**Small six-legged walking robot for the swarm laboratory**

**Who and why**
- Our university laboratory studies how groups of simple walkers behave, and builds its own equipment.
- We need 20 robots a year, for colony trials and teaching.

**Where it works**
- Indoors, in our existing pen. The floor is brass sheet; fine brass gauze is laid over it for load trials.
- A wire screen hangs 156 mm above the floor, at 3 V against it. A robot may draw up to 2 A from it, or bring its own supply.
- The gate is 100 mm wide, and the storage trays take robots up to 75 mm long.

**What it must do**
- Walk straight ahead on six legs at 30 mm a minute or more on bare sheet, without a load.
- Carry 50 g on its back, and keep walking with it on the gauze.
- Weigh no more than 8 g without the load.
- Run for an hour without attention, and stay standing when power drops out.
- Run its gait by itself. Students must also be able to clip on our two-button hand control, which has three wires.
- Show a red light, and sense infrared light from above.
- Slide off walls and neighbours instead of hooking on them.

**Upkeep**
- A worn-out leg drive must be replaceable at the bench with hand tools, keeping the rest of the robot.

**Cost**
- Parts and materials under 60 dollars a robot, with no moulds or dies.

**Making**
- We have a teaching workshop with printers, a laser cutter, small lathes and mills, hand benders and an electronics bench. Local firms do moulding, sheet metal, castings, plating and circuit boards for us.

## Design

**Eight grams for six driven legs**

The mass limit settles the drive. Even very small ready-made servos weigh 1.5 to 2 g each, so six would use up the 8 g and more. One gearmotor with a crankshaft could be lighter, but it needs rods and pivots for six legs, made twenty times over by hand. Nitinol muscle wire weighs almost nothing: it shortens when current heats it and is stretched again as it cools. I take 0.1 mm wire, rated at 1.4 N and 4 % shortening, bought to length with a crimped barrel and a solid lead at each end.

The supply follows. A muscle's free length is about 30 mm, which is 4.5 ohms at 150 ohms a metre. With about 1.1 V of the 3 V lost on the way, it takes 0.43 A in pulses of 20 %, or 0.43 × √0.2 = 0.19 A r.m.s. Three muscles together draw 1.3 A in a pulse, 0.26 A on average. An hour of that needs a lithium cell of about 6 g, so I feed from the screen and return through the feet.

**A leg that is its own hinge and return spring**

A pivot at each hip would need a pin, a bearing and a spring. Instead each leg is one piece of 0.5 mm music wire. The thigh is a cantilever that the muscle bends back, and its own spring stretches the muscle again.

The muscle runs from the knee to an anchor 7 mm behind the hip. The thigh's free length L is 34.9 mm and its stiffness EI is 635 N mm². Because the muscle also pushes along the thigh, the knee moves by e(1 − u cot u) from its free position, with u = L√(F/EI) and e = 7 mm. I overbend the hip by 4.5°, so the cold wire keeps about 0.55 N. At 1.3 N the knee has moved 7.1 mm, of which the overbend takes 2.7 mm. The thigh then stands 7° back, and the foot has moved 35.6 × sin 7° = 4.3 mm.

That is close to the 1.4 N rating, so the sizes have little freedom:
- With the anchor 5 mm behind the hip, the same swing needs about 1.7 N.
- At 10 mm, the swing takes 1.16 mm of shortening out of 1.2 mm. At 7 mm it takes 0.83 mm.
- Wire of 0.6 mm is twice as stiff and needs 2.7 N.
- Wire of 0.4 mm sags 2.4 times as far under a load.

In the worst case three feet carry everything, with half of 0.54 N on the single middle leg. That gives 10 N mm at the hip, across the muscle's 9 N mm. Together they make 13.5 N mm, or 1,100 MPa in the wire. Music wire this thin breaks above 2,000 MPa. That doesn't cover fatigue: a thigh bends 1,800 times an hour and is soldered and glued in, so loaded legs have to be cycled before release.

**Getting forward without lifting muscles**

A second muscle on each leg would lift the feet, but it would double the wiring and the most costly bought part. I put each anchor 2 mm below the hip instead. The same formula with e = 2 mm gives 2.03 mm hot and 0.76 mm cold, which presses a pulling foot down 1.3 mm, so without a load the pulling tripod lifts the other three feet. An anchor above the hip would unload the feet that pull.

Each foot is also bent back and 38° down, so it digs in on the pull and slides on the return. The two tripods take turns, one second each. One switch per tripod keeps the board small, and the price is that the robot can't steer.

**One bar that keeps live and earthed wires apart**

The legs are earthed and the muscle anchors are live, and both are held in the body. A metal bar would short them. A circuit board as the chassis would save a piece, but a torn anchor hole would then scrap the electronics. I use an ABS bar of 60 × 6 × 3 mm, about 1 g. At twenty a year it is sawn from strip, milled and drilled, which needs no mould.

A groove 2 mm wide runs along its underside. The 0.8 mm copper bus lies there with a leg root on each side, 1.8 mm in all. Each root laps the bus and hooks up into a hole, so solder and hook together resist the thigh's twist. Cross slots 1.5 mm wide leave the thighs free to bend. The hips are 21 mm apart, which leaves room for an anchor and the next leg's hook between them.

The anchor's lead stands in the bar as a stem. With the pull 1.6 mm below the underside, the plastic sees about 6 MPa; ABS yields near 40 MPa.

**Joining a wire that can't be soldered**

At the knee, a 4 mm length of aluminium tube is squeezed over the shank and the muscle's lead. Its 0.9 mm bore takes both wires, 0.5 + 0.35 mm. It has to be threaded on from the foot, and that sets the ankle's bend radius at 5.5 mm. A 4 mm tube on that curve needs 4²/(8 × 5.5) = 0.36 mm of play, and has 0.4 mm. The front crimps also hold wire feelers that reach about 5 mm beyond the feet and are meant to slide along walls.

**Reaching the screen**

A stiff mast would lift the feet or lose contact as the body moves. The wand is 0.4 mm music wire, leaning back so that it trails, with its tip folded over so that no cut end catches in the mesh. Its free tip stands 162 mm above the floor, 6 mm above the screen. A 50 g load shared by six thighs lowers the knees by 0.082/0.045 = 1.8 mm. I allow 3 mm for the whole leg, which leaves 3 mm of contact. While its tip slides, the wand can't press harder than about its buckling load, π²EI/4L² = 0.036 N. It is soldered into a turned bronze socket at the nose.

**Electronics**

The 29 × 20 mm board hangs under the front and middle of the body on two brass staples. Tube spacers hold it 6 mm below the body, which clears the microcontroller, 3.8 mm high. The two power transistors sit on the back. A music-wire loop earths the board to the bus and serves as a front bumper. The lamp and light sensor stand on their own long leads. At the tail, the bus turns up between two brass pins, and the hand control clips onto these three. Its buttons only ask the controller for a pulsed stroke, so a student can't hold a muscle on.

**Assembly and repair**

The legs are soldered to the bus in a jig, away from the plastic, and this ladder is pushed up into the groove and glued. Muscles, crimps and feelers follow, then hangers, spacers and the finished board. After that come the nose loop, lamp, sensor, transistors and pins. The wand goes in last, and the feet are bent level. Bending an anchor's stem trims its muscle. To renew a muscle, the crimp is cut off, the anchor's supply lead is unsoldered, and the stem is twisted free and drawn out.

**Check against the brief**

- Mass, 8 g: met by estimate, at 5 to 6 g.
- Gate, 100 mm: met, 88 mm over the feelers. Tray, 75 mm: met, 63.4 mm from nose loop to tail.
- Screen at 156 mm: reach met, loaded or not. Whether such a light touch carries the current cleanly is to be tested.
- Supply, 3 V and 2 A: met, with peaks of 1.4 A.
- 30 mm a minute without a load: to be tested. The stroke would give 260 mm a minute without slip; I expect 36 to 100.
- 50 g: the legs carry it, with their fatigue still open. Walking with it on gauze is missed with these feet: I expect about 100 mm a minute at moderate friction, but almost a stall at high friction. The muscles then pull an estimated 1.36 N, which leaves little of their 1.4 N. So before release the feet must change until the returning ones slide and the robot keeps walking with 50 g on the gauze. The toe's angle and the shape of its tip have to be worked out by trial, on the gauze and on bare sheet: there the robot must still do 30 mm a minute, and such feet may grip less. The model doesn't have this change yet: it still shows the feet as described above. The transistors' leads cross the load's place on the back, so a load must be shaped to clear them. Whether the laboratory's loads can be is still to be asked; if not, the leads must be rerouted.
- An hour's run: the supply allows it; the muscles are to be tested. A steady 0.43 A would burn them, and they rely on the controller's pulsing, on resistors that hold them off in reset, and on a watchdog.
- Standing without power: met, on six sprung legs. With 50 g each takes 0.09 N and gives 0.09/0.045 = 2 mm, and the nose loop hangs 12 mm above the floor.
- Own gait, hand control, red light and infrared sensing: the parts are provided; the controller's software isn't shown yet and has to be written and tried. The gait runs by time, with no feedback.
- Sliding off walls and neighbours: to be tested. The feelers' cut tips point outward; if they catch, they must be turned back.
- Bench repair: met at the rear legs, one muscle and one crimp at a time. At the front and middle legs it is to be tested: a stem must drop 3 mm to come out, and its barrel has less than 4 mm above the board, with parts close by.
- 60 dollars: not costed; all parts and the board must be priced before release. The direct muscles, bent wire and milled bar serve it. No moulds or dies: met.

design.py (build123d, millimetres) builds the pieces and their assembly, and ends with product, the parts list, where each made piece names the folder of its shop programs. Its other words: bodies: what moves as one, the first standing still; joins: how the copies of a body hold; joints: a tree, each at 0 in the pose drawn; flexible: thin and springy; cables: drawn only; order: each copy with the way it comes from, and how far; show: about six seconds of the product at work; set: formed after fitting; flexes: a piece that bends as the hinge; carries: the load of its use; yearly: how many are made in a year; spec: the ratings, loads, sizes and flows of such a product; drives: what moves each axis; tools: tool points with their payload; balances: it walks, flies, swims or balances.

FILE: design.py
"""It walks toward -y, so its left side is +x. A wand brushes a live screen overhead, and the feet return the current to a metal floor."""
from math import cos, radians, sin, tan

from build123d import *


# Body
BODY_L, BODY_W, BODY_T, NOSE_Y = 60, 6, 3, -30.5
GROOVE_W = 2  # bus and leg roots lie side by side in it
SLOT_W = 1.5  # cross slots in which the thighs bend
POCKET_L, POCKET_DEPTH, POCKET_R, POCKET_OFF = 3, 1.4, 0.8, 0.8  # room for the bends of the hooks
HOLE_X, LEAD_IN_D = 2, 1  # a row of small holes runs each side of the groove, countersunk where a wire goes in
GLUE_PLAY = 0.1
LOAD_Y = 3  # a load lies here on the back, over the middle of the feet in mid-stride

# Legs: 0.020 inch music wire
LEG_D, LEG_R = 0.5, 1
LEG_PITCH, SPAN, HIP_Z = 21, 73, 27
THIGH_RISE, SPLAY, RAKE = 2.5, 4.5, 5  # the thigh rises to the knee; the shank leans out and forward
FOOT_L, FOOT_DIP = 3.5, 38  # ratchet foot: it points back and down, so it digs in on the pull and slides on the return
ANKLE_R = 5.5  # wide enough for the open knee crimp to slide round it
LAP, HOOK_H = 5.5, 2  # root: along the bus, then up into a hole, where its cut end stays below the back
SWING, PRELOAD = 7, 4.5  # degrees that a muscle pulls its thigh back, and by which the thigh keeps it taut

# Power bus (copper) and tether pins (brass): 20 AWG wire
BUS_D, BUS_R, BUS_NOSE, BUS_DROP = 0.8, 1.2, 2.5, 5.5
PIN_Y, PIN_H, PIN_KINK, PIN_LEAN = 23.5, 10, 1, 8
PIN_SINK = 2.5
SLEEVE_D, SLEEVE_L, SLEEVE_UP = 1.6, 1.6, 5.2  # collars that keep a tether's clips on the tips

# Muscles: Flexinol 0.004 inch, 150 ohms a metre, bought to length with a barrel and a solid lead crimped on each end.
# The barrels point at each other, so the nitinol runs straight. Cold, the thigh stretches it with 0.55 N; fully shortened (4 %), it pulls 1.3 N.
MUSCLE_D, MUSCLE_N, MUSCLE_OHMS = 0.1, 1.4, 4.5
BARREL_D, BARREL_OUT = 1, 1  # a barrel begins this far from the corner of its lead
LEVER = 7  # the anchor lies this far behind the hip
ANCHOR_DOWN = 2  # and this far below it: the muscle pulls from under the thigh, and presses its foot 1.3 down
ANCHOR_L, STEM_D, STEM_R, STEM_HOLE = 3, 0.64, 0.7, 0.7  # the anchor's lead, 22 AWG, stands up through the body as a stem, flush with the back
KNEE_BARREL_L, TAIL_D, TAIL_R, TAIL_IN = 2, 0.35, 0.55, 2  # the knee's lead, of phosphor bronze, turns down into the knee crimp
STROKE_S = 1  # seconds in which a muscle heats, and in which it cools
MOUTH_D, MOUTH_L, MUSCLE_IN = 0.6, 1.5, 0.3

# Knee crimps: 1/16 inch aluminium tube, pushed up to the knee's bend and squeezed oval
TUBE_D, TUBE_WALL = 1.6, 0.35
CRIMP_L, CRIMP_W, CRIMP_T, CRIMP_NECK, CRIMP_DOWN = 4, 1.9, 1, 0.15, LEG_R

# Feelers in the front knee crimps: 0.014 inch music wire; they fend off walls, and no input reads them
FEELER_D, FEELER_R = TAIL_D, 0.7
FEELER = [(0, 1.8), (0, -2), (1.9, 0), (2.7, 1.8), (4.4, 1.8), (5.4, 0.8), (7, 0.8)]  # (out, up) from the crimp's lower mouth

# Power wand, 0.016 inch music wire, and its socket. The screen hangs 6 lower than the free tip, 156 above the floor. The full load
# lowers the robot by 3, and the wand is so soft that it presses with 0.015 to 0.02 N over all of that, and drags little
SOCKET_Y, SOCKET_D, SOCKET_H, SOCKET_BEVEL = -28.5, 3.5, 2.5, 0.3
SPIGOT_D, SPIGOT_L, SPIGOT_ROOM, SOCKET_DEPTH = 1.8, 1.2, 0.1, 3
WAND_D, WAND_STEM, WAND_BOW_R = 0.4, 5, 150
WAND_LOWER, WAND_LOWER_LEAN = 45, 18
WAND_UPPER, WAND_UPPER_LEAN = 86, 9
WAND_FOLD, WAND_TAIL = 170, 4.5

# Controller board, slung under the body on two wire hangers
BOARD_W, BOARD_FRONT, BOARD_REAR, BOARD_T = 20, -22, 7, 1
SPACER_L = 6  # a length of the crimps' tube on each leg of a hanger, between body and board
NOTCH_W, NOTCH_L, NOTCH_R = 4.5, 6.5, 1  # cut from the board's front right corner
PAD_HOLE, STAY_HOLE, PAD_EDGE, CLIPPED = 0.7, 0.8, 1.2, 0.8
GRID = 2.54
STAY_D, STAY_R = 0.5, 0.6  # brass wire of the hangers
HANGER_YS = [-17, -2]

# Nose loop: the earth wire from the bus to the board
LOOP_X, LOOP_LAP = 3, 3
LOOP = [(0.5, -33.5, 17), (2.2, -32, 12.5), (4.8, -26.5, 14.5)]
LOOP_RADII = [8, 8, LEG_R, 2, LEG_R]

# Lamp and infrared light sensor, each on its own uncut leads
LEAD_D, LEAD_R = 0.45, 0.5
LAMP_LEAD, LAMP_HOLE, LAMP_PAD_HOLE = 0.5, 0.8, 0.9  # the square leads of T-1 and T-3/4 packages, and their holes in body and board
STALK_D, STALK_BORE, STALK_L = 1.3, 0.7, 8  # white sleeving on each lead, from the back to the lead's crank
LED_Y, LED_D, LED_H, LED_RIM_D, LED_RIM_H, LED_UP = -11, 3, 4.4, 3.4, 0.8, 15.2  # T-1
SENSOR_Y, SENSOR_D, SENSOR_H, SENSOR_UP = -6, 1.8, 2.9, 13  # T-3/4
SENSOR_BASE = (2.4, 3.3, 1.3)

# Power transistors (JEDEC TO-92) and the inlet capacitor
TO92_D, TO92_T, TO92_L, TO92_PITCH, TO92_LEAD, TO92_LEAD_Z = 4.6, 3.5, 4.4, 1.27, 2, 1.2
TO92_X, TO92_Y = 2.4, 6.5
CAP_X, CAP_W, CAP_L, CAP_T, CAP_R, CAP_OUT, CAP_UP, CAP_BEND = 6.7, 3.4, 3.2, 2.2, 1, 3, 1.3, 1

# The larger parts on the board
CHIP_AT, CHIP_SIZE, CHIP_UP, CHIP_NOTCH, CHIP_HOLE = (4.1, -7.9), (6.35, 9.3, 3.3), 0.5, 1.4, 0.8  # JEDEC MS-001, DIP-8
CHIP_ROWS, CHIP_LEAD, CHIP_SHOULDER, CHIP_STRIP = 3 * GRID, 0.46, 1.5, 0.25
DIODE_AT, DIODE_D, DIODE_L, DIODE_PITCH, DIODE_HOLE = (4.8, -18.8), 1.6, 3, 3 * GRID, 0.75  # JEDEC DO-34
RESISTOR_AT, RESISTOR_D, RESISTOR_L, RESISTOR_PITCH = (6.2, -16.4), 1.6, 3.2, 2 * GRID  # DIN 0204
AXIAL_UP, AXIAL_EDGE = 0.9, 0.4
SOT23_AT, SOT23_SIZE, SOT23_PITCH, SOT23_LEAD = [(-7.7, -9), (-7.7, -5.05)], (1.3, 2.9, 1.1), 1.9, (0.6, 0.4, 0.5)  # JEDEC TO-236
TANTALUM_AT, TANTALUM_SIZE, TANTALUM_BEVEL = (-6.3, -12.75), (3.5, 2.8, 1.9), 0.4  # EIA 3528

# Wiring: 30 AWG wire-wrap wire
WIRE_D = 0.5
TUCK_DOWN, TUCK_RUN = 3.5, 2.5  # the rear muscles' leads run under the body
ARCH_X, ARCH_Y, ARCH_UP, ARCH_SPREAD = -5.5, 11, 5, 1.5  # the two tether leads
DRIVE_IN = 1  # the transistors' leads stay level until they are this far from their drop, clear of the body's edge
RED_BOW = [(-6, -29, 26.5), (-4, -24, 16.5)]  # the wand's lead
VOLTS, DUTY = 3, 0.2

# Places that follow from the sizes
STANDING = (Align.CENTER, Align.CENTER, Align.MIN)
BOTTOM = HIP_Z - BUS_D / 2
TOP = BOTTOM + BODY_T
HIP_X, ROOT_X = BODY_W / 2, (BUS_D + LEG_D) / 2
HIPS = {"front": -LEG_PITCH, "middle": 0, "rear": LEG_PITCH}
SIDES = {"left": 1, "right": -1}
LEGS = {f"{row} {side}": (s, y) for side, s in SIDES.items() for row, y in HIPS.items()}
TRIPOD_A, TRIPOD_B = list(LEGS)[::2], list(LEGS)[1::2]
BOARD_TOP = BOTTOM - SPACER_L
LEAD_END = BOARD_TOP - BOARD_T - CLIPPED
TAIL_BEHIND = (LEG_D + TAIL_D) / 2
WIRE_HOLE, PIN_HOLE, SOCKET_HOLE, WAND_HOLE = (d + GLUE_PLAY for d in (LEG_D, BUS_D, SPIGOT_D, WAND_D))
LAMP_HOLES = [(-HOLE_X, y + k * GRID / 2) for y in (LED_Y, SENSOR_Y) for k in (-1, 1)]
HANGER_HOLES = [(s * HOLE_X, y) for y in HANGER_YS for s in SIDES.values()]
HOOK_HOLES = [(s * ROOT_X, y - LAP) for s, y in LEGS.values()]
ANCHOR_HOLES = [(s * HOLE_X, y + LEVER) for s, y in LEGS.values()]
PIN_HOLES = [(k * HOLE_X, PIN_Y) for k in (-1, 0, 1)]
POCKETS = [*((0, y - LAP + POCKET_OFF) for y in HIPS.values()), (0, PIN_Y)]

# Holes in the board for wires and leads
FRONT_ROW, REAR_ROW = BOARD_FRONT + PAD_EDGE, BOARD_REAR - PAD_EDGE
DROP_X, DROP_Y, TUCK_X = 4, 6.2, 2
DRIVE_X, DRIVE_Y, DRIVE_PITCH = 6, -1.5, 1.6
TETHER_X, TETHER_Y, TETHER_PITCH = -7.5, 4.4, 1.8
MUSCLE_PADS = {name: (s * (TUCK_X if y > 0 else DROP_X), min(y + DROP_Y, REAR_ROW)) for name, (s, y) in LEGS.items()}
TRANSISTOR_PADS = {s: [(s * DRIVE_X + k * DRIVE_PITCH, DRIVE_Y) for k in (-1, 0, 1)] for s in SIDES.values()}
TETHER_PADS = {s: (TETHER_X + s * TETHER_PITCH / 2, TETHER_Y) for s in SIDES.values()}
WAND_PAD, LOOP_PAD = (-LOOP_X, FRONT_ROW), (LOOP_X, FRONT_ROW)
CAP_PADS = [(CAP_X + k * GRID / 2, FRONT_ROW) for k in (1, -1)]
BOARD_HOLES = [*MUSCLE_PADS.values(), *TRANSISTOR_PADS[1], *TRANSISTOR_PADS[-1], *TETHER_PADS.values(), WAND_PAD, LOOP_PAD, *CAP_PADS]


# Corners of the bent wires
def leaning(angle):
    """A unit step upward that leans back by the angle."""
    return Vector(0, sin(radians(angle)), cos(radians(angle)))


def shank(side):
    """The knee of a leg, with z up along its shank and y toward the tail."""
    up = Vector(-side * tan(radians(SPLAY)), tan(radians(RAKE)), 1)
    knee = (side * SPAN / 2, 0, (SPAN / 2 - ROOT_X) * tan(radians(THIGH_RISE)))
    return Plane(knee, x_dir=Vector(0, 1, 0).cross(up), z_dir=up)


def leg_corners(side):
    knee, toe = shank(side), leaning(90 + FOOT_DIP) * FOOT_L
    drop = HIP_Z + knee.origin.Z + toe.Z - LEG_D / 2 * cos(radians(FOOT_DIP))
    ankle = knee.origin - knee.z_dir * (drop / knee.z_dir.Z)
    x = side * ROOT_X
    return [Vector(x, -LAP, HOOK_H), Vector(x, -LAP, 0), Vector(x, 0, 0), knee.origin, ankle, ankle + toe]


def muscle_corners(side):
    """The corner of the anchor's lead, the corner of the knee's lead behind the shank, and that lead's end in the knee crimp."""
    downs = (CRIMP_DOWN - TAIL_R, CRIMP_DOWN + TAIL_IN)
    return [Vector(side * HOLE_X, LEVER, -ANCHOR_DOWN), *(shank(side).from_local_coords((0, TAIL_BEHIND, -down)) for down in downs)]


def muscle_plane(side):
    """At the knee, with x along the muscle and y down the shank."""
    anchor, knee, end = muscle_corners(side)
    return Plane(knee, x_dir=anchor - knee, z_dir=(anchor - knee).cross(end - knee))


def anchor_plane(side):
    """At the anchor, with x along the muscle and y up its stem."""
    anchor, knee, _ = muscle_corners(side)
    return Plane(anchor, x_dir=knee - anchor, z_dir=(knee - anchor).cross(Vector(0, 0, 1)))


def bus_corners():
    """Its nose hangs down ahead of the body; its tail rises through the body as the middle tether pin."""
    return [Vector(0, y, z) for y, z in [(NOSE_Y - BUS_NOSE, -BUS_DROP), (NOSE_Y - BUS_NOSE, 0), (PIN_Y, 0), (PIN_Y, TOP + PIN_H - HIP_Z)]]


def pin_corners():
    kink = Vector(0, 0, PIN_KINK)
    return [Vector(0, 0, -PIN_SINK), kink, kink + leaning(PIN_LEAN) * (PIN_H - PIN_KINK)]


def feeler_corners():
    return [Vector(out, 0, up) for out, up in FEELER]


def loop_corners():
    """Lapped on the hanging end of the bus, down round the loop, and up through the board."""
    ahead, end = NOSE_Y - BUS_NOSE - (BUS_D + LEG_D) / 2, HIP_Z - BUS_DROP
    lap = [(0, ahead, end + LOOP_LAP), (0, ahead, end - LEG_R)]
    rise = [(*LOOP_PAD, LEAD_END - LEG_R), (*LOOP_PAD, BOARD_TOP + CLIPPED)]
    return [Vector(p) for p in lap + LOOP + rise]


def hanger_corners():
    """Its crown lies on the back."""
    return [Vector(x, 0, z) for x, z in [(-HOLE_X, LEAD_END - TOP), (-HOLE_X, STAY_D / 2), (HOLE_X, STAY_D / 2), (HOLE_X, LEAD_END - TOP)]]


def wand_corners():
    """Stem, bow, and a tip that is folded over; the fold is drawn as two halves."""
    fold = 2 * LEG_R * tan(radians(WAND_FOLD / 4))
    runs = [(0, WAND_STEM), (WAND_LOWER_LEAN, WAND_LOWER), (WAND_UPPER_LEAN, WAND_UPPER), (WAND_UPPER_LEAN + WAND_FOLD / 2, fold), (WAND_UPPER_LEAN + WAND_FOLD, WAND_TAIL)]
    corners = [Vector(0, 0, 0)]
    for angle, length in runs:
        corners.append(corners[-1] + leaning(angle) * length)
    return corners


LEG_RADII = [LEG_R, LEG_R, LEG_R, ANKLE_R]
WAND_RADII = [LEG_R, WAND_BOW_R, LEG_R, LEG_R]


def bent_wire(corners, d, radius, square=False):
    """A round or square wire through the corners; radius is one size, or a list with one for each bend."""
    radii = radius if isinstance(radius, list) else [radius] * (len(corners) - 2)
    with BuildPart() as wire:
        with BuildLine() as centre:
            here = corners[0]
            for before, corner, after, r in zip(corners, corners[1:], corners[2:], radii):
                come, go = (corner - before).normalized(), (after - corner).normalized()
                back = r * tan(radians(come.get_angle(go) / 2))
                if (corner - come * back - here).length > 1e-6:
                    Line(here, corner - come * back)
                here = corner + go * back
                TangentArc(corner - come * back, here, tangent=come)
            Line(here, corners[-1])
        with BuildSketch(Plane(corners[0], z_dir=corners[1] - corners[0])):
            if square:
                Rectangle(d, d)
            else:
                Circle(d / 2)
        sweep(path=centre.wire())
    return wire.part


def tubing(outside, bore, length):
    with BuildPart() as tube:
        with BuildSketch():
            Circle(outside / 2)
            Circle(bore / 2, mode=Mode.SUBTRACT)
        extrude(amount=length)
    return tube.part


# Made pieces
def make_body():
    with BuildPart() as body:
        with BuildSketch(), Locations((0, NOSE_Y + BODY_L / 2)):
            Rectangle(BODY_W, BODY_L)
        extrude(amount=BODY_T)
        with BuildSketch():  # groove for the bus and slots for the thighs
            with Locations((0, NOSE_Y + BODY_L / 2)):
                Rectangle(GROOVE_W, BODY_L)
            with GridLocations(0, LEG_PITCH, 1, len(HIPS)):
                Rectangle(BODY_W, SLOT_W)
        extrude(amount=BUS_D, mode=Mode.SUBTRACT)
        with BuildSketch(), Locations(*POCKETS):
            RectangleRounded(GROOVE_W, POCKET_L, POCKET_R)
        extrude(amount=POCKET_DEPTH, mode=Mode.SUBTRACT)
        with Locations(Plane.XY.offset(BODY_T)):
            with Locations(*HOOK_HOLES):
                Hole(WIRE_HOLE / 2)
            with Locations(*HANGER_HOLES):
                CounterSinkHole(WIRE_HOLE / 2, LEAD_IN_D / 2, counter_sink_angle=90)
            with Locations(*LAMP_HOLES):
                CounterSinkHole(LAMP_HOLE / 2, LEAD_IN_D / 2, counter_sink_angle=90)
            with Locations(*PIN_HOLES):
                Hole(PIN_HOLE / 2)
            with Locations((0, SOCKET_Y)):
                Hole(SOCKET_HOLE / 2, SPIGOT_L + SPIGOT_ROOM)
        with Locations(*(Plane((x, y, 0), z_dir=(0, 0, -1)) for x, y in ANCHOR_HOLES)):
            CounterSinkHole(STEM_HOLE / 2, LEAD_IN_D / 2, counter_sink_angle=90)
    return body.part


def make_left_leg():
    return bent_wire(leg_corners(1), LEG_D, LEG_RADII)


def make_right_leg():
    with BuildPart() as leg:
        add(make_left_leg())
        mirror(about=Plane.YZ, mode=Mode.REPLACE)
    return leg.part


def make_power_bus():
    return bent_wire(bus_corners(), BUS_D, BUS_R)


def make_tether_pin():
    return bent_wire(pin_corners(), BUS_D, BUS_R)


def make_feeler():
    return bent_wire(feeler_corners(), FEELER_D, FEELER_R)


def make_nose_loop():
    return bent_wire(loop_corners(), LEG_D, LOOP_RADII)


def make_board_hanger():
    return bent_wire(hanger_corners(), STAY_D, STAY_R)


def make_board_spacer():
    return tubing(TUBE_D, TUBE_D - 2 * TUBE_WALL, SPACER_L)


def make_wand():
    return bent_wire(wand_corners(), WAND_D, WAND_RADII)


def make_knee_crimp():
    """As squeezed shut on the shank and, behind it, the muscle's lead from above and a feeler from below."""
    with BuildPart() as crimp:
        with BuildSketch():
            SlotOverall(CRIMP_W, CRIMP_T, rotation=90)
            with Locations((0, -TAIL_D / 2)):
                Circle(LEG_D / 2, mode=Mode.SUBTRACT)
            with Locations((0, LEG_D / 2)):
                Circle(TAIL_D / 2, mode=Mode.SUBTRACT)
            Rectangle(CRIMP_NECK, LEG_D, mode=Mode.SUBTRACT)
        extrude(amount=-CRIMP_L)
    return crimp.part


def make_wand_socket():
    with BuildPart() as socket:
        with BuildSketch(Plane.XZ):
            Polygon((0, -SPIGOT_L), (SPIGOT_D / 2, -SPIGOT_L), (SPIGOT_D / 2, 0), (SOCKET_D / 2, 0), (SOCKET_D / 2, SOCKET_H), (0, SOCKET_H), align=None)
        revolve(axis=Axis.Z)
        rims = socket.edges().filter_by(GeomType.CIRCLE).sort_by(Axis.Z)
        chamfer([rims[0], rims[-1]], SOCKET_BEVEL)
        with Locations((0, 0, SOCKET_H)):
            Hole(WAND_HOLE / 2, SOCKET_DEPTH)
    return socket.part


def make_controller_board():
    with BuildPart() as board:
        with BuildSketch() as outline:
            with Locations((0, BOARD_FRONT)):
                Rectangle(BOARD_W, BOARD_REAR - BOARD_FRONT, align=(Align.CENTER, Align.MIN))
            with Locations((-BOARD_W / 2, BOARD_FRONT)):
                Rectangle(NOTCH_W, NOTCH_L, align=Align.MIN, mode=Mode.SUBTRACT)
            fillet(outline.vertices().sort_by_distance((NOTCH_W - BOARD_W / 2, BOARD_FRONT + NOTCH_L, 0))[0], NOTCH_R)
            with Locations(*BOARD_HOLES):
                Circle(PAD_HOLE / 2, mode=Mode.SUBTRACT)
            with Locations(*HANGER_HOLES):
                Circle(STAY_HOLE / 2, mode=Mode.SUBTRACT)
            with Locations(*LAMP_HOLES):
                Circle(LAMP_PAD_HOLE / 2, mode=Mode.SUBTRACT)
            for at, grid, d in [(CHIP_AT, (CHIP_ROWS, GRID, 2, 4), CHIP_HOLE), (DIODE_AT, (DIODE_PITCH, 0, 2, 1), DIODE_HOLE), (RESISTOR_AT, (RESISTOR_PITCH, 0, 2, 1), PAD_HOLE)]:
                with Locations(at), GridLocations(*grid):
                    Circle(d / 2, mode=Mode.SUBTRACT)
        extrude(amount=BOARD_T)
    return board.part


# Bought pieces
def make_muscle_anchor():
    """The barrel lies along x, and its lead is bent up as the stem."""
    top = anchor_plane(1).to_local_coords(Vector(HOLE_X, LEVER, TOP - HIP_Z))
    stem = bent_wire([Vector(BARREL_OUT + STEM_R, 0, 0), Vector(), top], STEM_D, STEM_R)
    with BuildPart() as anchor:
        with BuildSketch(Plane.YZ.offset(BARREL_OUT)):
            Circle(BARREL_D / 2)
        extrude(amount=ANCHOR_L)
        with Locations(Plane.YZ.offset(BARREL_OUT + ANCHOR_L)):
            Hole(MOUTH_D / 2, MOUTH_L)
        add(stem)
    return anchor.part


def make_muscle_wire():
    """The nitinol lies along x, with the knee's barrel and its bent lead."""
    anchor, knee, end = (muscle_plane(1).to_local_coords(p) for p in muscle_corners(1))
    tail = bent_wire([Vector(BARREL_OUT + TAIL_R, 0, 0), knee, end], TAIL_D, TAIL_R)
    with BuildPart() as muscle:
        with BuildSketch(Plane.YZ.offset(BARREL_OUT)):
            Circle(BARREL_D / 2)
        extrude(amount=KNEE_BARREL_L)
        with BuildSketch(Plane.YZ.offset(BARREL_OUT)):
            Circle(MUSCLE_D / 2)
        extrude(amount=anchor.X - 2 * BARREL_OUT - ANCHOR_L + MUSCLE_IN)
        add(tail)
    return muscle.part


def make_pin_sleeve():
    return tubing(SLEEVE_D, PIN_HOLE, SLEEVE_L)


def make_lead_sleeve():
    return tubing(STALK_D, STALK_BORE, STALK_L)


def lamp(d, height, up):
    """A domed lens and its two leads; their cranks rest on the sleeves and set its height, and their ends pass through body and board."""
    crank = STALK_L + LAMP_LEAD / 2 - up
    way = [(0, LEAD_R), (0, crank + HOLE_X), (-HOLE_X, crank), (-HOLE_X, LEAD_END - TOP - up)]
    leads = [bent_wire([Vector(x, y, z) for x, z in way], LAMP_LEAD, LEAD_R, square=True) for y in (-GRID / 2, GRID / 2)]
    with BuildPart() as lens:
        with BuildSketch(Plane.XZ):
            Rectangle(d / 2, height - d / 2, align=Align.MIN)
            with Locations((0, height - d / 2)):
                Circle(d / 2)
            Rectangle(d / 2, height, align=Align.MIN, mode=Mode.INTERSECT)
        revolve(axis=Axis.Z)
    return [lens.part, *leads]


def make_beacon_led():
    with BuildPart() as led:
        Cylinder(LED_RIM_D / 2, LED_RIM_H, align=STANDING)
        add(lamp(LED_D, LED_H, LED_UP))
    return led.part


def make_light_sensor():
    with BuildPart() as sensor:
        Box(*SENSOR_BASE, align=STANDING)
        add(lamp(SENSOR_D, SENSOR_H, SENSOR_UP))
    return sensor.part


def make_microcontroller():
    length, height = CHIP_SIZE[1:]
    with BuildPart() as chip:
        with Locations((0, 0, CHIP_UP)):
            Box(*CHIP_SIZE, align=STANDING)
        chamfer(chip.edges().group_by(Axis.Z)[-1], CHIP_STRIP)
        with Locations((0, -length / 2, CHIP_UP + height)):
            Hole(CHIP_NOTCH / 2, CHIP_UP)
        with BuildSketch(Plane.XY.offset(CHIP_UP + height / 2)), GridLocations(0, GRID, 1, 4):
            Rectangle(CHIP_ROWS + CHIP_STRIP, CHIP_SHOULDER)
        extrude(amount=CHIP_STRIP)
        with BuildSketch(), GridLocations(CHIP_ROWS, GRID, 2, 4):
            Rectangle(CHIP_STRIP, CHIP_SHOULDER)
        extrude(amount=CHIP_UP + height / 2)
        with BuildSketch(), GridLocations(CHIP_ROWS, GRID, 2, 4):
            Rectangle(CHIP_STRIP, CHIP_LEAD)
        extrude(amount=LEAD_END - BOARD_TOP)
    return chip.part


def axial(d, length, pitch):
    """A round part that lies along x, its leads bent down through the board."""
    corners = [(-pitch / 2, LEAD_END - BOARD_TOP), (-pitch / 2, AXIAL_UP), (pitch / 2, AXIAL_UP), (pitch / 2, LEAD_END - BOARD_TOP)]
    leads = bent_wire([Vector(x, 0, z) for x, z in corners], LEAD_D, LEAD_R)
    with BuildPart() as part:
        with Locations((0, 0, AXIAL_UP)):
            Cylinder(d / 2, length, rotation=(0, 90, 0))
        fillet(part.edges().filter_by(GeomType.CIRCLE), AXIAL_EDGE)
        add(leads)
    return part.part


def make_diode():
    return axial(DIODE_D, DIODE_L, DIODE_PITCH)


def make_resistor():
    return axial(RESISTOR_D, RESISTOR_L, RESISTOR_PITCH)


def make_driver_transistor():
    x = (SOT23_SIZE[0] + SOT23_LEAD[0]) / 2
    with BuildPart() as transistor:
        Box(*SOT23_SIZE, align=STANDING)
        with Locations((x, -SOT23_PITCH / 2), (x, SOT23_PITCH / 2), (-x, 0)):
            Box(*SOT23_LEAD, align=STANDING)
    return transistor.part


def make_reservoir_capacitor():
    with BuildPart() as capacitor:
        Box(*TANTALUM_SIZE, align=STANDING)
        chamfer(capacitor.edges().group_by(Axis.Z)[-1].sort_by(Axis.X)[-1], TANTALUM_BEVEL)
    return capacitor.part


def make_transistor():
    """Lying on its flat, leads toward -y."""
    with BuildPart() as transistor:
        with BuildSketch(Plane.XZ):
            with Locations((0, TO92_LEAD_Z)):
                Circle(TO92_D / 2)
            Rectangle(TO92_D, TO92_T, align=(Align.CENTER, Align.MIN), mode=Mode.INTERSECT)
        extrude(amount=-TO92_L)
        with BuildSketch(Plane.XZ), Locations((0, TO92_LEAD_Z)), GridLocations(TO92_PITCH, 0, 3, 1):
            Circle(LEAD_D / 2)
        extrude(amount=TO92_LEAD)
    return transistor.part


def make_capacitor():
    """Dipped, with its leads bent over so that it lies ahead of the board's edge."""
    middle = -CAP_OUT - CAP_L / 2
    leads = [bent_wire([Vector(x, 0, LEAD_END - BOARD_TOP), Vector(x, 0, CAP_UP), Vector(x, middle, CAP_UP)], LEAD_D, CAP_BEND) for x in (-GRID / 2, GRID / 2)]
    with BuildPart() as capacitor:
        with Locations((0, middle, CAP_UP)):
            Box(CAP_W, CAP_L, CAP_T)
        fillet(capacitor.edges(), CAP_R)
        add(leads)
    return capacitor.part


# Places
def at_hip(y):
    return Location((0, y, HIP_Z))


def at_feeler(side):
    return at_hip(HIPS["front"]) * shank(side).location * Location((0, TAIL_BEHIND, -CRIMP_DOWN - CRIMP_L), (0, 0, 90 - 90 * side))


def at_pin(side):
    return Location((side * HOLE_X, PIN_Y, TOP), (0, 0, -90 * side))


def up_pin(side, height):
    return at_pin(side) * Location((0, 0, PIN_KINK), (-PIN_LEAN, 0, 0)) * Location((0, 0, height - PIN_KINK))


if __name__ == "__main__":
    left_leg, right_leg, crimp, feeler = make_left_leg(), make_right_leg(), make_knee_crimp(), make_feeler()
    anchor, muscle, hanger, spacer = make_muscle_anchor(), make_muscle_wire(), make_board_hanger(), make_board_spacer()
    pin, sleeve, lead_sleeve, transistor, driver = make_tether_pin(), make_pin_sleeve(), make_lead_sleeve(), make_transistor(), make_driver_transistor()
    assembly = Compound(children=[
        Location((0, 0, BOTTOM)) * make_body(),  # Body-1
        at_hip(0) * make_power_bus(),  # Power bus-1
        *[at_hip(y) * left_leg for y in HIPS.values()],  # Left leg
        *[at_hip(y) * right_leg for y in HIPS.values()],  # Right leg
        *[at_hip(y) * anchor_plane(s).location * anchor for s, y in LEGS.values()],  # Muscle anchor
        *[at_hip(y) * muscle_plane(s).location * muscle for s, y in LEGS.values()],  # Muscle wire
        *[at_hip(y) * shank(s).location * Location((0, TAIL_D / 2, -CRIMP_DOWN)) * crimp for s, y in LEGS.values()],  # Knee crimp
        *[at_feeler(s) * feeler for s in SIDES.values()],  # Feeler
        *[Location((0, y, TOP)) * hanger for y in HANGER_YS],  # Board hanger
        *[Location((x, y, BOARD_TOP)) * spacer for x, y in HANGER_HOLES],  # Board spacer
        Location((0, 0, BOARD_TOP - BOARD_T)) * make_controller_board(),  # Controller board-1
        Location((CAP_X, FRONT_ROW, BOARD_TOP)) * make_capacitor(),  # Capacitor-1
        Location((*CHIP_AT, BOARD_TOP)) * make_microcontroller(),  # Microcontroller-1
        Location((*DIODE_AT, BOARD_TOP)) * make_diode(),  # Diode-1
        Location((*RESISTOR_AT, BOARD_TOP)) * make_resistor(),  # Resistor-1
        *[Location((*at, BOARD_TOP)) * driver for at in SOT23_AT],  # Driver transistor
        Location((*TANTALUM_AT, BOARD_TOP)) * make_reservoir_capacitor(),  # Reservoir capacitor-1
        Location((0, LED_Y, TOP + LED_UP)) * make_beacon_led(),  # Beacon LED-1
        Location((0, SENSOR_Y, TOP + SENSOR_UP)) * make_light_sensor(),  # Light sensor-1
        *[Location((x, y, TOP)) * lead_sleeve for x, y in LAMP_HOLES],  # Lead sleeve
        *[Location((s * TO92_X, TO92_Y, TOP)) * transistor for s in SIDES.values()],  # Transistor
        *[at_pin(s) * pin for s in SIDES.values()],  # Tether pin
        *[up_pin(s, SLEEVE_UP) * sleeve for s in SIDES.values()],  # Pin sleeve
        Location((0, PIN_Y, TOP + SLEEVE_UP)) * sleeve,  # Pin sleeve-3
        Location() * make_nose_loop(),  # Nose loop-1
        Location((0, SOCKET_Y, TOP)) * make_wand_socket(),  # Wand socket-1
        Location((0, SOCKET_Y, TOP + SOCKET_H - SOCKET_DEPTH)) * make_wand(),  # Wand-1
    ])


# Leads
UP, DOWN, AHEAD = (0, 0, 1), (0, 0, -1), (0, -1, 0)


def lead(colour, *way):
    return {"d": WIRE_D, "finish": f"{colour} plastic", "through": [["frame", list(point), list(heading)] for point, heading in way]}


def muscle_lead(name):
    """From under the anchor's barrel down to the board; the rear pair run forward under the body first."""
    side, y = LEGS[name]
    barrel = (at_hip(y) * anchor_plane(side).location * Location((BARREL_OUT + ANCHOR_L / 3, -BARREL_D / 2, 0))).position
    tucked = [((side * DROP_X, y + TUCK_RUN, BOTTOM - TUCK_DOWN), AHEAD), ((side * TUCK_X, REAR_ROW + TUCK_RUN, BOTTOM - TUCK_DOWN), AHEAD)] if y > 0 else []
    return lead("white" if name in TRIPOD_A else "#a9c4ea", (barrel, (0, -1, -1) if tucked else DOWN), *tucked, ((*MUSCLE_PADS[name], BOARD_TOP), DOWN))


def transistor_lead(side, k):
    """Forward over the middle thigh, and down to the board."""
    x, y = TRANSISTOR_PADS[side][k]
    tip = Vector(side * TO92_X + (k - 1) * TO92_PITCH, TO92_Y - TO92_LEAD, TOP + TO92_LEAD_Z)
    return lead("#a9c4ea" if k == 1 else "white", (tip, AHEAD), ((x - side * DRIVE_IN, y + 2 * DRIVE_IN, tip.Z), (side * 0.5, -1, -0.3)), ((x, y, HIP_Z), DOWN), ((x, y, BOARD_TOP), DOWN))


def tether_lead(side):
    """Up behind the middle thigh, and in an arch to a tether pin."""
    x, y = TETHER_PADS[side]
    crown = (ARCH_X, ARCH_Y, TOP + ARCH_UP - side * ARCH_SPREAD)
    foot = up_pin(side, SLEEVE_UP / 2).position - Vector(0, BUS_D / 2, 0)
    return lead("white", ((x, y, BOARD_TOP), UP), ((x, y, HIP_Z), UP), (crown, (0.2, 1, 0)), (foot, (0.2, 1, 0)))


def wand_lead():
    """From the socket round the side of the nose, and up into the board."""
    start = (-SOCKET_D / 2, SOCKET_Y, TOP + SOCKET_H / 2)
    return lead("#e0604c", (start, (-1, -0.2, 0)), (RED_BOW[0], DOWN), (RED_BOW[1], (0.3, 1, 0)), ((*WAND_PAD, BOARD_TOP - BOARD_T), UP))


LEG_COPY = {name: f"{name.split()[1].title()} leg-{k % len(HIPS) + 1}" for k, name in enumerate(LEGS)}
NUMBER = {name: k + 1 for k, name in enumerate(LEGS)}
FEELERS = {"front left": ["Feeler-1"], "front right": ["Feeler-2"]}
LAMPS = {"Beacon LED-1": ["Lead sleeve-1", "Lead sleeve-2"], "Light sensor-1": ["Lead sleeve-3", "Lead sleeve-4"]}
HANGERS = ["Board hanger-1", "Board hanger-2"]
SPACERS = [f"Board spacer-{k + 1}" for k in range(len(HANGER_HOLES))]
ON_BOARD = ["Driver transistor-1", "Driver transistor-2", "Reservoir capacitor-1", "Diode-1", "Resistor-1", "Microcontroller-1", "Capacitor-1"]
MUSCLE = "Flexinol 0.1 mm nitinol muscle wire actuator with barrel crimps and solid leads, 1.4 N, 0.2 A, 1 V"
MUSCLE_NM = MUSCLE_N * (anchor_plane(1).origin - Vector(HIP_X, 0, 0)).cross(-anchor_plane(1).x_dir).Z / 1000

product = {
    "name": "Nitinol hexapod walking robot",
    "yearly": 20,  # a laboratory's colony, built by hand
    "pieces": {
        "Body": {"folder": "body", "material": "ABS", "finish": "#c2c1ba plastic"},
        "Power bus": {"folder": "power_bus", "material": "copper", "finish": "tin"},
        "Left leg": {"folder": "left_leg", "material": "spring steel", "finish": "steel", "flexible": True},
        "Right leg": {"folder": "right_leg", "material": "spring steel", "finish": "steel", "flexible": True},
        "Knee crimp": {"folder": "knee_crimp", "material": "aluminium 3003-H14", "finish": "aluminium", "set": True},
        "Feeler": {"folder": "feeler", "material": "spring steel", "finish": "steel", "flexible": True},
        "Board hanger": {"folder": "board_hanger", "material": "brass C260", "finish": "brass"},
        "Board spacer": {"folder": "board_spacer", "material": "aluminium 3003-H14", "finish": "aluminium"},
        "Controller board": {"folder": "controller_board", "material": "FR4", "finish": "#5d7438 plastic"},
        "Tether pin": {"folder": "tether_pin", "material": "brass C260", "finish": "tin"},
        "Nose loop": {"folder": "nose_loop", "material": "spring steel", "finish": "steel"},
        "Wand socket": {"folder": "wand_socket", "material": "phosphor bronze", "finish": "bronze"},
        "Wand": {"folder": "wand", "material": "spring steel", "finish": "steel", "flexible": True},
        "Muscle anchor": {"bought": MUSCLE, "material": "brass", "finish": "tin", "grams": 0.03},
        "Muscle wire": {"bought": MUSCLE, "material": "nitinol", "finish": "steel", "grams": 0.018, "flexible": True},
        "Transistor": {"bought": "PNP transistor SS8550D, TO-92, 25 V 1.5 A", "finish": "black plastic", "grams": 0.18},  # 50 mA at the base switch 1.3 A, even at its least gain
        "Beacon LED": {"bought": "LED 3 mm red, 2 V 20 mA, leads of 28 mm", "finish": "#c0202a plastic", "grams": 0.13},
        "Light sensor": {"bought": "infrared phototransistor 1.8 mm, black lens, 2.54 pitch, leads of 28 mm", "finish": "black plastic", "grams": 0.1},
        "Capacitor": {"bought": "ceramic capacitor 1 uF 25 V, radial, 2.54 pitch", "finish": "#3f74e0 plastic", "grams": 0.1},
        "Microcontroller": {"bought": "ATtiny85V-10PU microcontroller, DIP-8, 1.8 to 5.5 V", "finish": "black plastic", "grams": 0.5},
        "Diode": {"bought": "Schottky diode BAT85, DO-34, 30 V 0.2 A", "finish": "#d0683c plastic", "grams": 0.04},
        "Resistor": {"bought": "resistor 100 ohm 0.25 W, DIN 0204", "finish": "#7a4a28 plastic", "grams": 0.05},
        "Driver transistor": {"bought": "NPN transistor MMBT3904, SOT-23, 40 V 0.2 A", "finish": "black plastic", "grams": 0.008},
        "Reservoir capacitor": {"bought": "tantalum capacitor 100 uF 6.3 V, EIA 3528", "finish": "#6e4a26 plastic", "grams": 0.06},
        "Lead sleeve": {"bought": "PVC sleeving for 22 AWG, 0.7 x 1.3", "material": "PVC", "finish": "white plastic", "grams": 0.01},
        "Pin sleeve": {"bought": "PVC sleeving for 20 AWG, 0.9 x 1.6", "material": "PVC", "finish": "black plastic", "grams": 0.003},
    },
    "bodies": {"frame": ["Body-1"], **{f"{name} leg": [LEG_COPY[name], f"Knee crimp-{n}", f"Muscle wire-{n}", *FEELERS.get(name, [])] for name, n in NUMBER.items()}},
    "joins": [  # solder: soft solder, by iron, on music wire that is first tinned with acid flux and washed; glue: epoxy
        *[[leg, "Power bus-1", "solder"] for leg in LEG_COPY.values()],
        *[[leg, "Body-1", "glue"] for leg in LEG_COPY.values()],
        *[[f"Knee crimp-{n}", held, "crimp"] for name, n in NUMBER.items() for held in (LEG_COPY[name], f"Muscle wire-{n}", *FEELERS.get(name, []))],
        *[[f"Muscle anchor-{n}", "Body-1", "glue"] for n in NUMBER.values()],  # a drop of cyanoacrylate: the pull is across the stem, and the hole bears it
        *[[copy, "Body-1", "glue"] for copy in ("Power bus-1", *HANGERS, "Transistor-1", "Transistor-2", "Tether pin-1", "Tether pin-2", "Wand socket-1")],
        *[[copy, "Controller board-1", "solder"] for copy in (*HANGERS, *LAMPS, *ON_BOARD, "Nose loop-1")],
        *[[sleeve, part, "glue"] for part, sleeves in LAMPS.items() for sleeve in sleeves],
        ["Nose loop-1", "Power bus-1", "solder"],
        ["Wand-1", "Wand socket-1", "solder"],
        *[[f"Pin sleeve-{k + 1}", copy, "glue"] for k, copy in enumerate(("Tether pin-1", "Tether pin-2", "Power bus-1"))],
    ],
    # There is no pivot: each thigh is a cantilever that its muscle bends back, and that springs forward as the muscle cools.
    "joints": [{"name": f"{name} hip", "type": "hinge", "on": "frame", "moves": f"{name} leg", "at": [s * HIP_X, y, HIP_Z], "axis": [0, 0, s], "range": [0, SWING], "flexes": LEG_COPY[name]} for name, (s, y) in LEGS.items()],
    "drives": [{"joint": f"{name} hip", "by": [f"Muscle anchor-{n}", f"Muscle wire-{n}"], "rated": MUSCLE_NM, "peak": MUSCLE_NM, "speed": SWING / STROKE_S} for name, n in NUMBER.items()],
    "tools": [{"on": "Body-1", "at": [0, LOAD_Y, TOP], "payload_kg": 0.05}],  # there is no tool: a load is laid on the back; the full load wants a floor of fine brass gauze, in which the toes catch
    "carries": [{"on": ["Body-1"], "newtons": 0.5}],
    "balances": True,  # it walks, but it also stands without power
    # Rails and loads
    #   VIN, 3 V, 1.4 A peak: overhead screen, wand, socket, red lead, J1, and the resettable fuse F1 (holds 1.1 A). The screen's bench supply is the only switch.
    #   VCC, 2.7 V, 10 mA: from VIN through the diode, held up by the reservoir capacitor while a tripod fires; it feeds the microcontroller.
    #   Earth: metal floor, feet, legs, bus; the board's earth comes by the nose loop to J2.
    #   Tripod A (front left, rear left, middle right): PB1, Q3, Transistor-1 (Q1, on three leads), J3, J5 and J7, a white lead to each anchor.
    #   Tripod B (middle left, front right, rear right): PB0, Q4, Transistor-2 (Q2, on three leads), J4, J6 and J8, a blue lead to each anchor.
    #   Each muscle takes 0.43 A in pulses of 20 % (0.19 A r.m.s.), and returns it by its knee crimp and leg to the bus.
    #   A steady 0.43 A would burn it: R3 and R4 hold both tripods off in reset, and the microcontroller's watchdog ends a pulse that hangs.
    #   Beacon LED: PB3 through the resistor. Light sensor: PB2, pulled up by R9. Both stand in the board on their own leads.
    #   Tether pins, for a hand control of two buttons: A, bus and B; the outer two by the arched leads to J9 and J10, then through R10 and R11 to PB4.
    #   They carry no power: a button only asks the microcontroller for a pulsed stroke.
    #   Programming: six pads under the board (TP1 to TP6), off the screen. The programmer feeds VCC alone, and the diode keeps it from the muscles.
    #   There are no encoders and no brakes: the gait runs by time.
    "cables": [
        wand_lead(),
        *[muscle_lead(name) for name in LEGS],
        *[transistor_lead(s, k) for s in SIDES.values() for k in range(3)],
        *[tether_lead(s) for s in SIDES.values()],
    ],
    # Leads are soldered to anchors, transistors, pins and socket before these go into the body. The nose loop is soldered
    # with a heat-sink clip on the 4 mm of bare bus between it and the body. Last, the six feet are bent level.
    "order": [
        {"group": "legs", "steps": [  # soldered in a jig that has the body's holes
            {"put": ["Power bus-1"]},
            *[{"put": [LEG_COPY[name]], "from": [s, 0, 0], "travel": 5} for name, (s, y) in LEGS.items()],
        ]},
        {"put": ["Body-1"]},
        {"put": ["@legs"], "from": [0, 0, -1], "travel": 15},
        # A muscle is trimmed by bending its anchor's stem. To renew it, the knee crimp is cut off, and the stem is twisted free and drawn out downward.
        *[{"put": [f"Muscle anchor-{n}", f"Muscle wire-{n}"], "from": DOWN, "travel": 5} for n in NUMBER.values()],
        # Each crimp is threaded round the foot and up the shank, over the muscle's lead, with the thigh sprung back;
        # a front one takes its feeler before it is squeezed. Its way in is given as straight
        *[{"put": [f"Knee crimp-{n}"], "from": list(-shank(LEGS[name][0]).z_dir), "travel": 30} for name, n in NUMBER.items()],
        *[{"put": feeler, "from": list(-shank(LEGS[name][0]).z_dir), "travel": 3} for name, feeler in FEELERS.items()],
        {"put": HANGERS, "from": UP, "travel": 15},
        # With the robot on its back, the board drops over the hangers' four ends onto the spacers.
        {"put": SPACERS, "from": DOWN, "travel": 10},
        {"group": "board", "steps": [{"put": ["Controller board-1"]}, *[{"put": [copy], "from": UP, "travel": 8} for copy in ON_BOARD]]},
        {"put": ["@board"], "from": DOWN, "travel": 10},
        {"put": ["Nose loop-1"], "from": DOWN, "travel": 10},
        *[step for part, sleeves in LAMPS.items() for step in (
            {"group": f"sleeved {part}", "steps": [{"put": [part]}, {"put": sleeves, "from": DOWN, "travel": 25}]},
            {"put": [f"@sleeved {part}"], "from": UP, "travel": 15},
        )],
        *[{"put": [f"Transistor-{k}"], "from": UP, "travel": 10} for k in (1, 2)],
        {"put": ["Tether pin-1", "Tether pin-2"], "from": UP, "travel": 5},
        *[{"put": [f"Pin sleeve-{k + 1}"], "from": [s * sin(radians(PIN_LEAN)), 0, cos(radians(s * PIN_LEAN))], "travel": 8} for k, s in enumerate((1, -1, 0))],
        {"group": "wand", "steps": [{"put": ["Wand socket-1"]}, {"put": ["Wand-1"], "from": UP, "travel": 5}]},
        {"put": ["@wand"], "from": UP, "travel": 5},
    ],
    "show": [
        {"light": True, "seconds": 0.4},
        *[{"move": {f"{name} hip": SWING * (name in pulling) for name in LEGS}, "seconds": STROKE_S} for pulling in [TRIPOD_A, TRIPOD_B] * 2 + [TRIPOD_A, []]],
    ],
    "spec": {"grams": 5, "volts": VOLTS, "watts": 1},
}
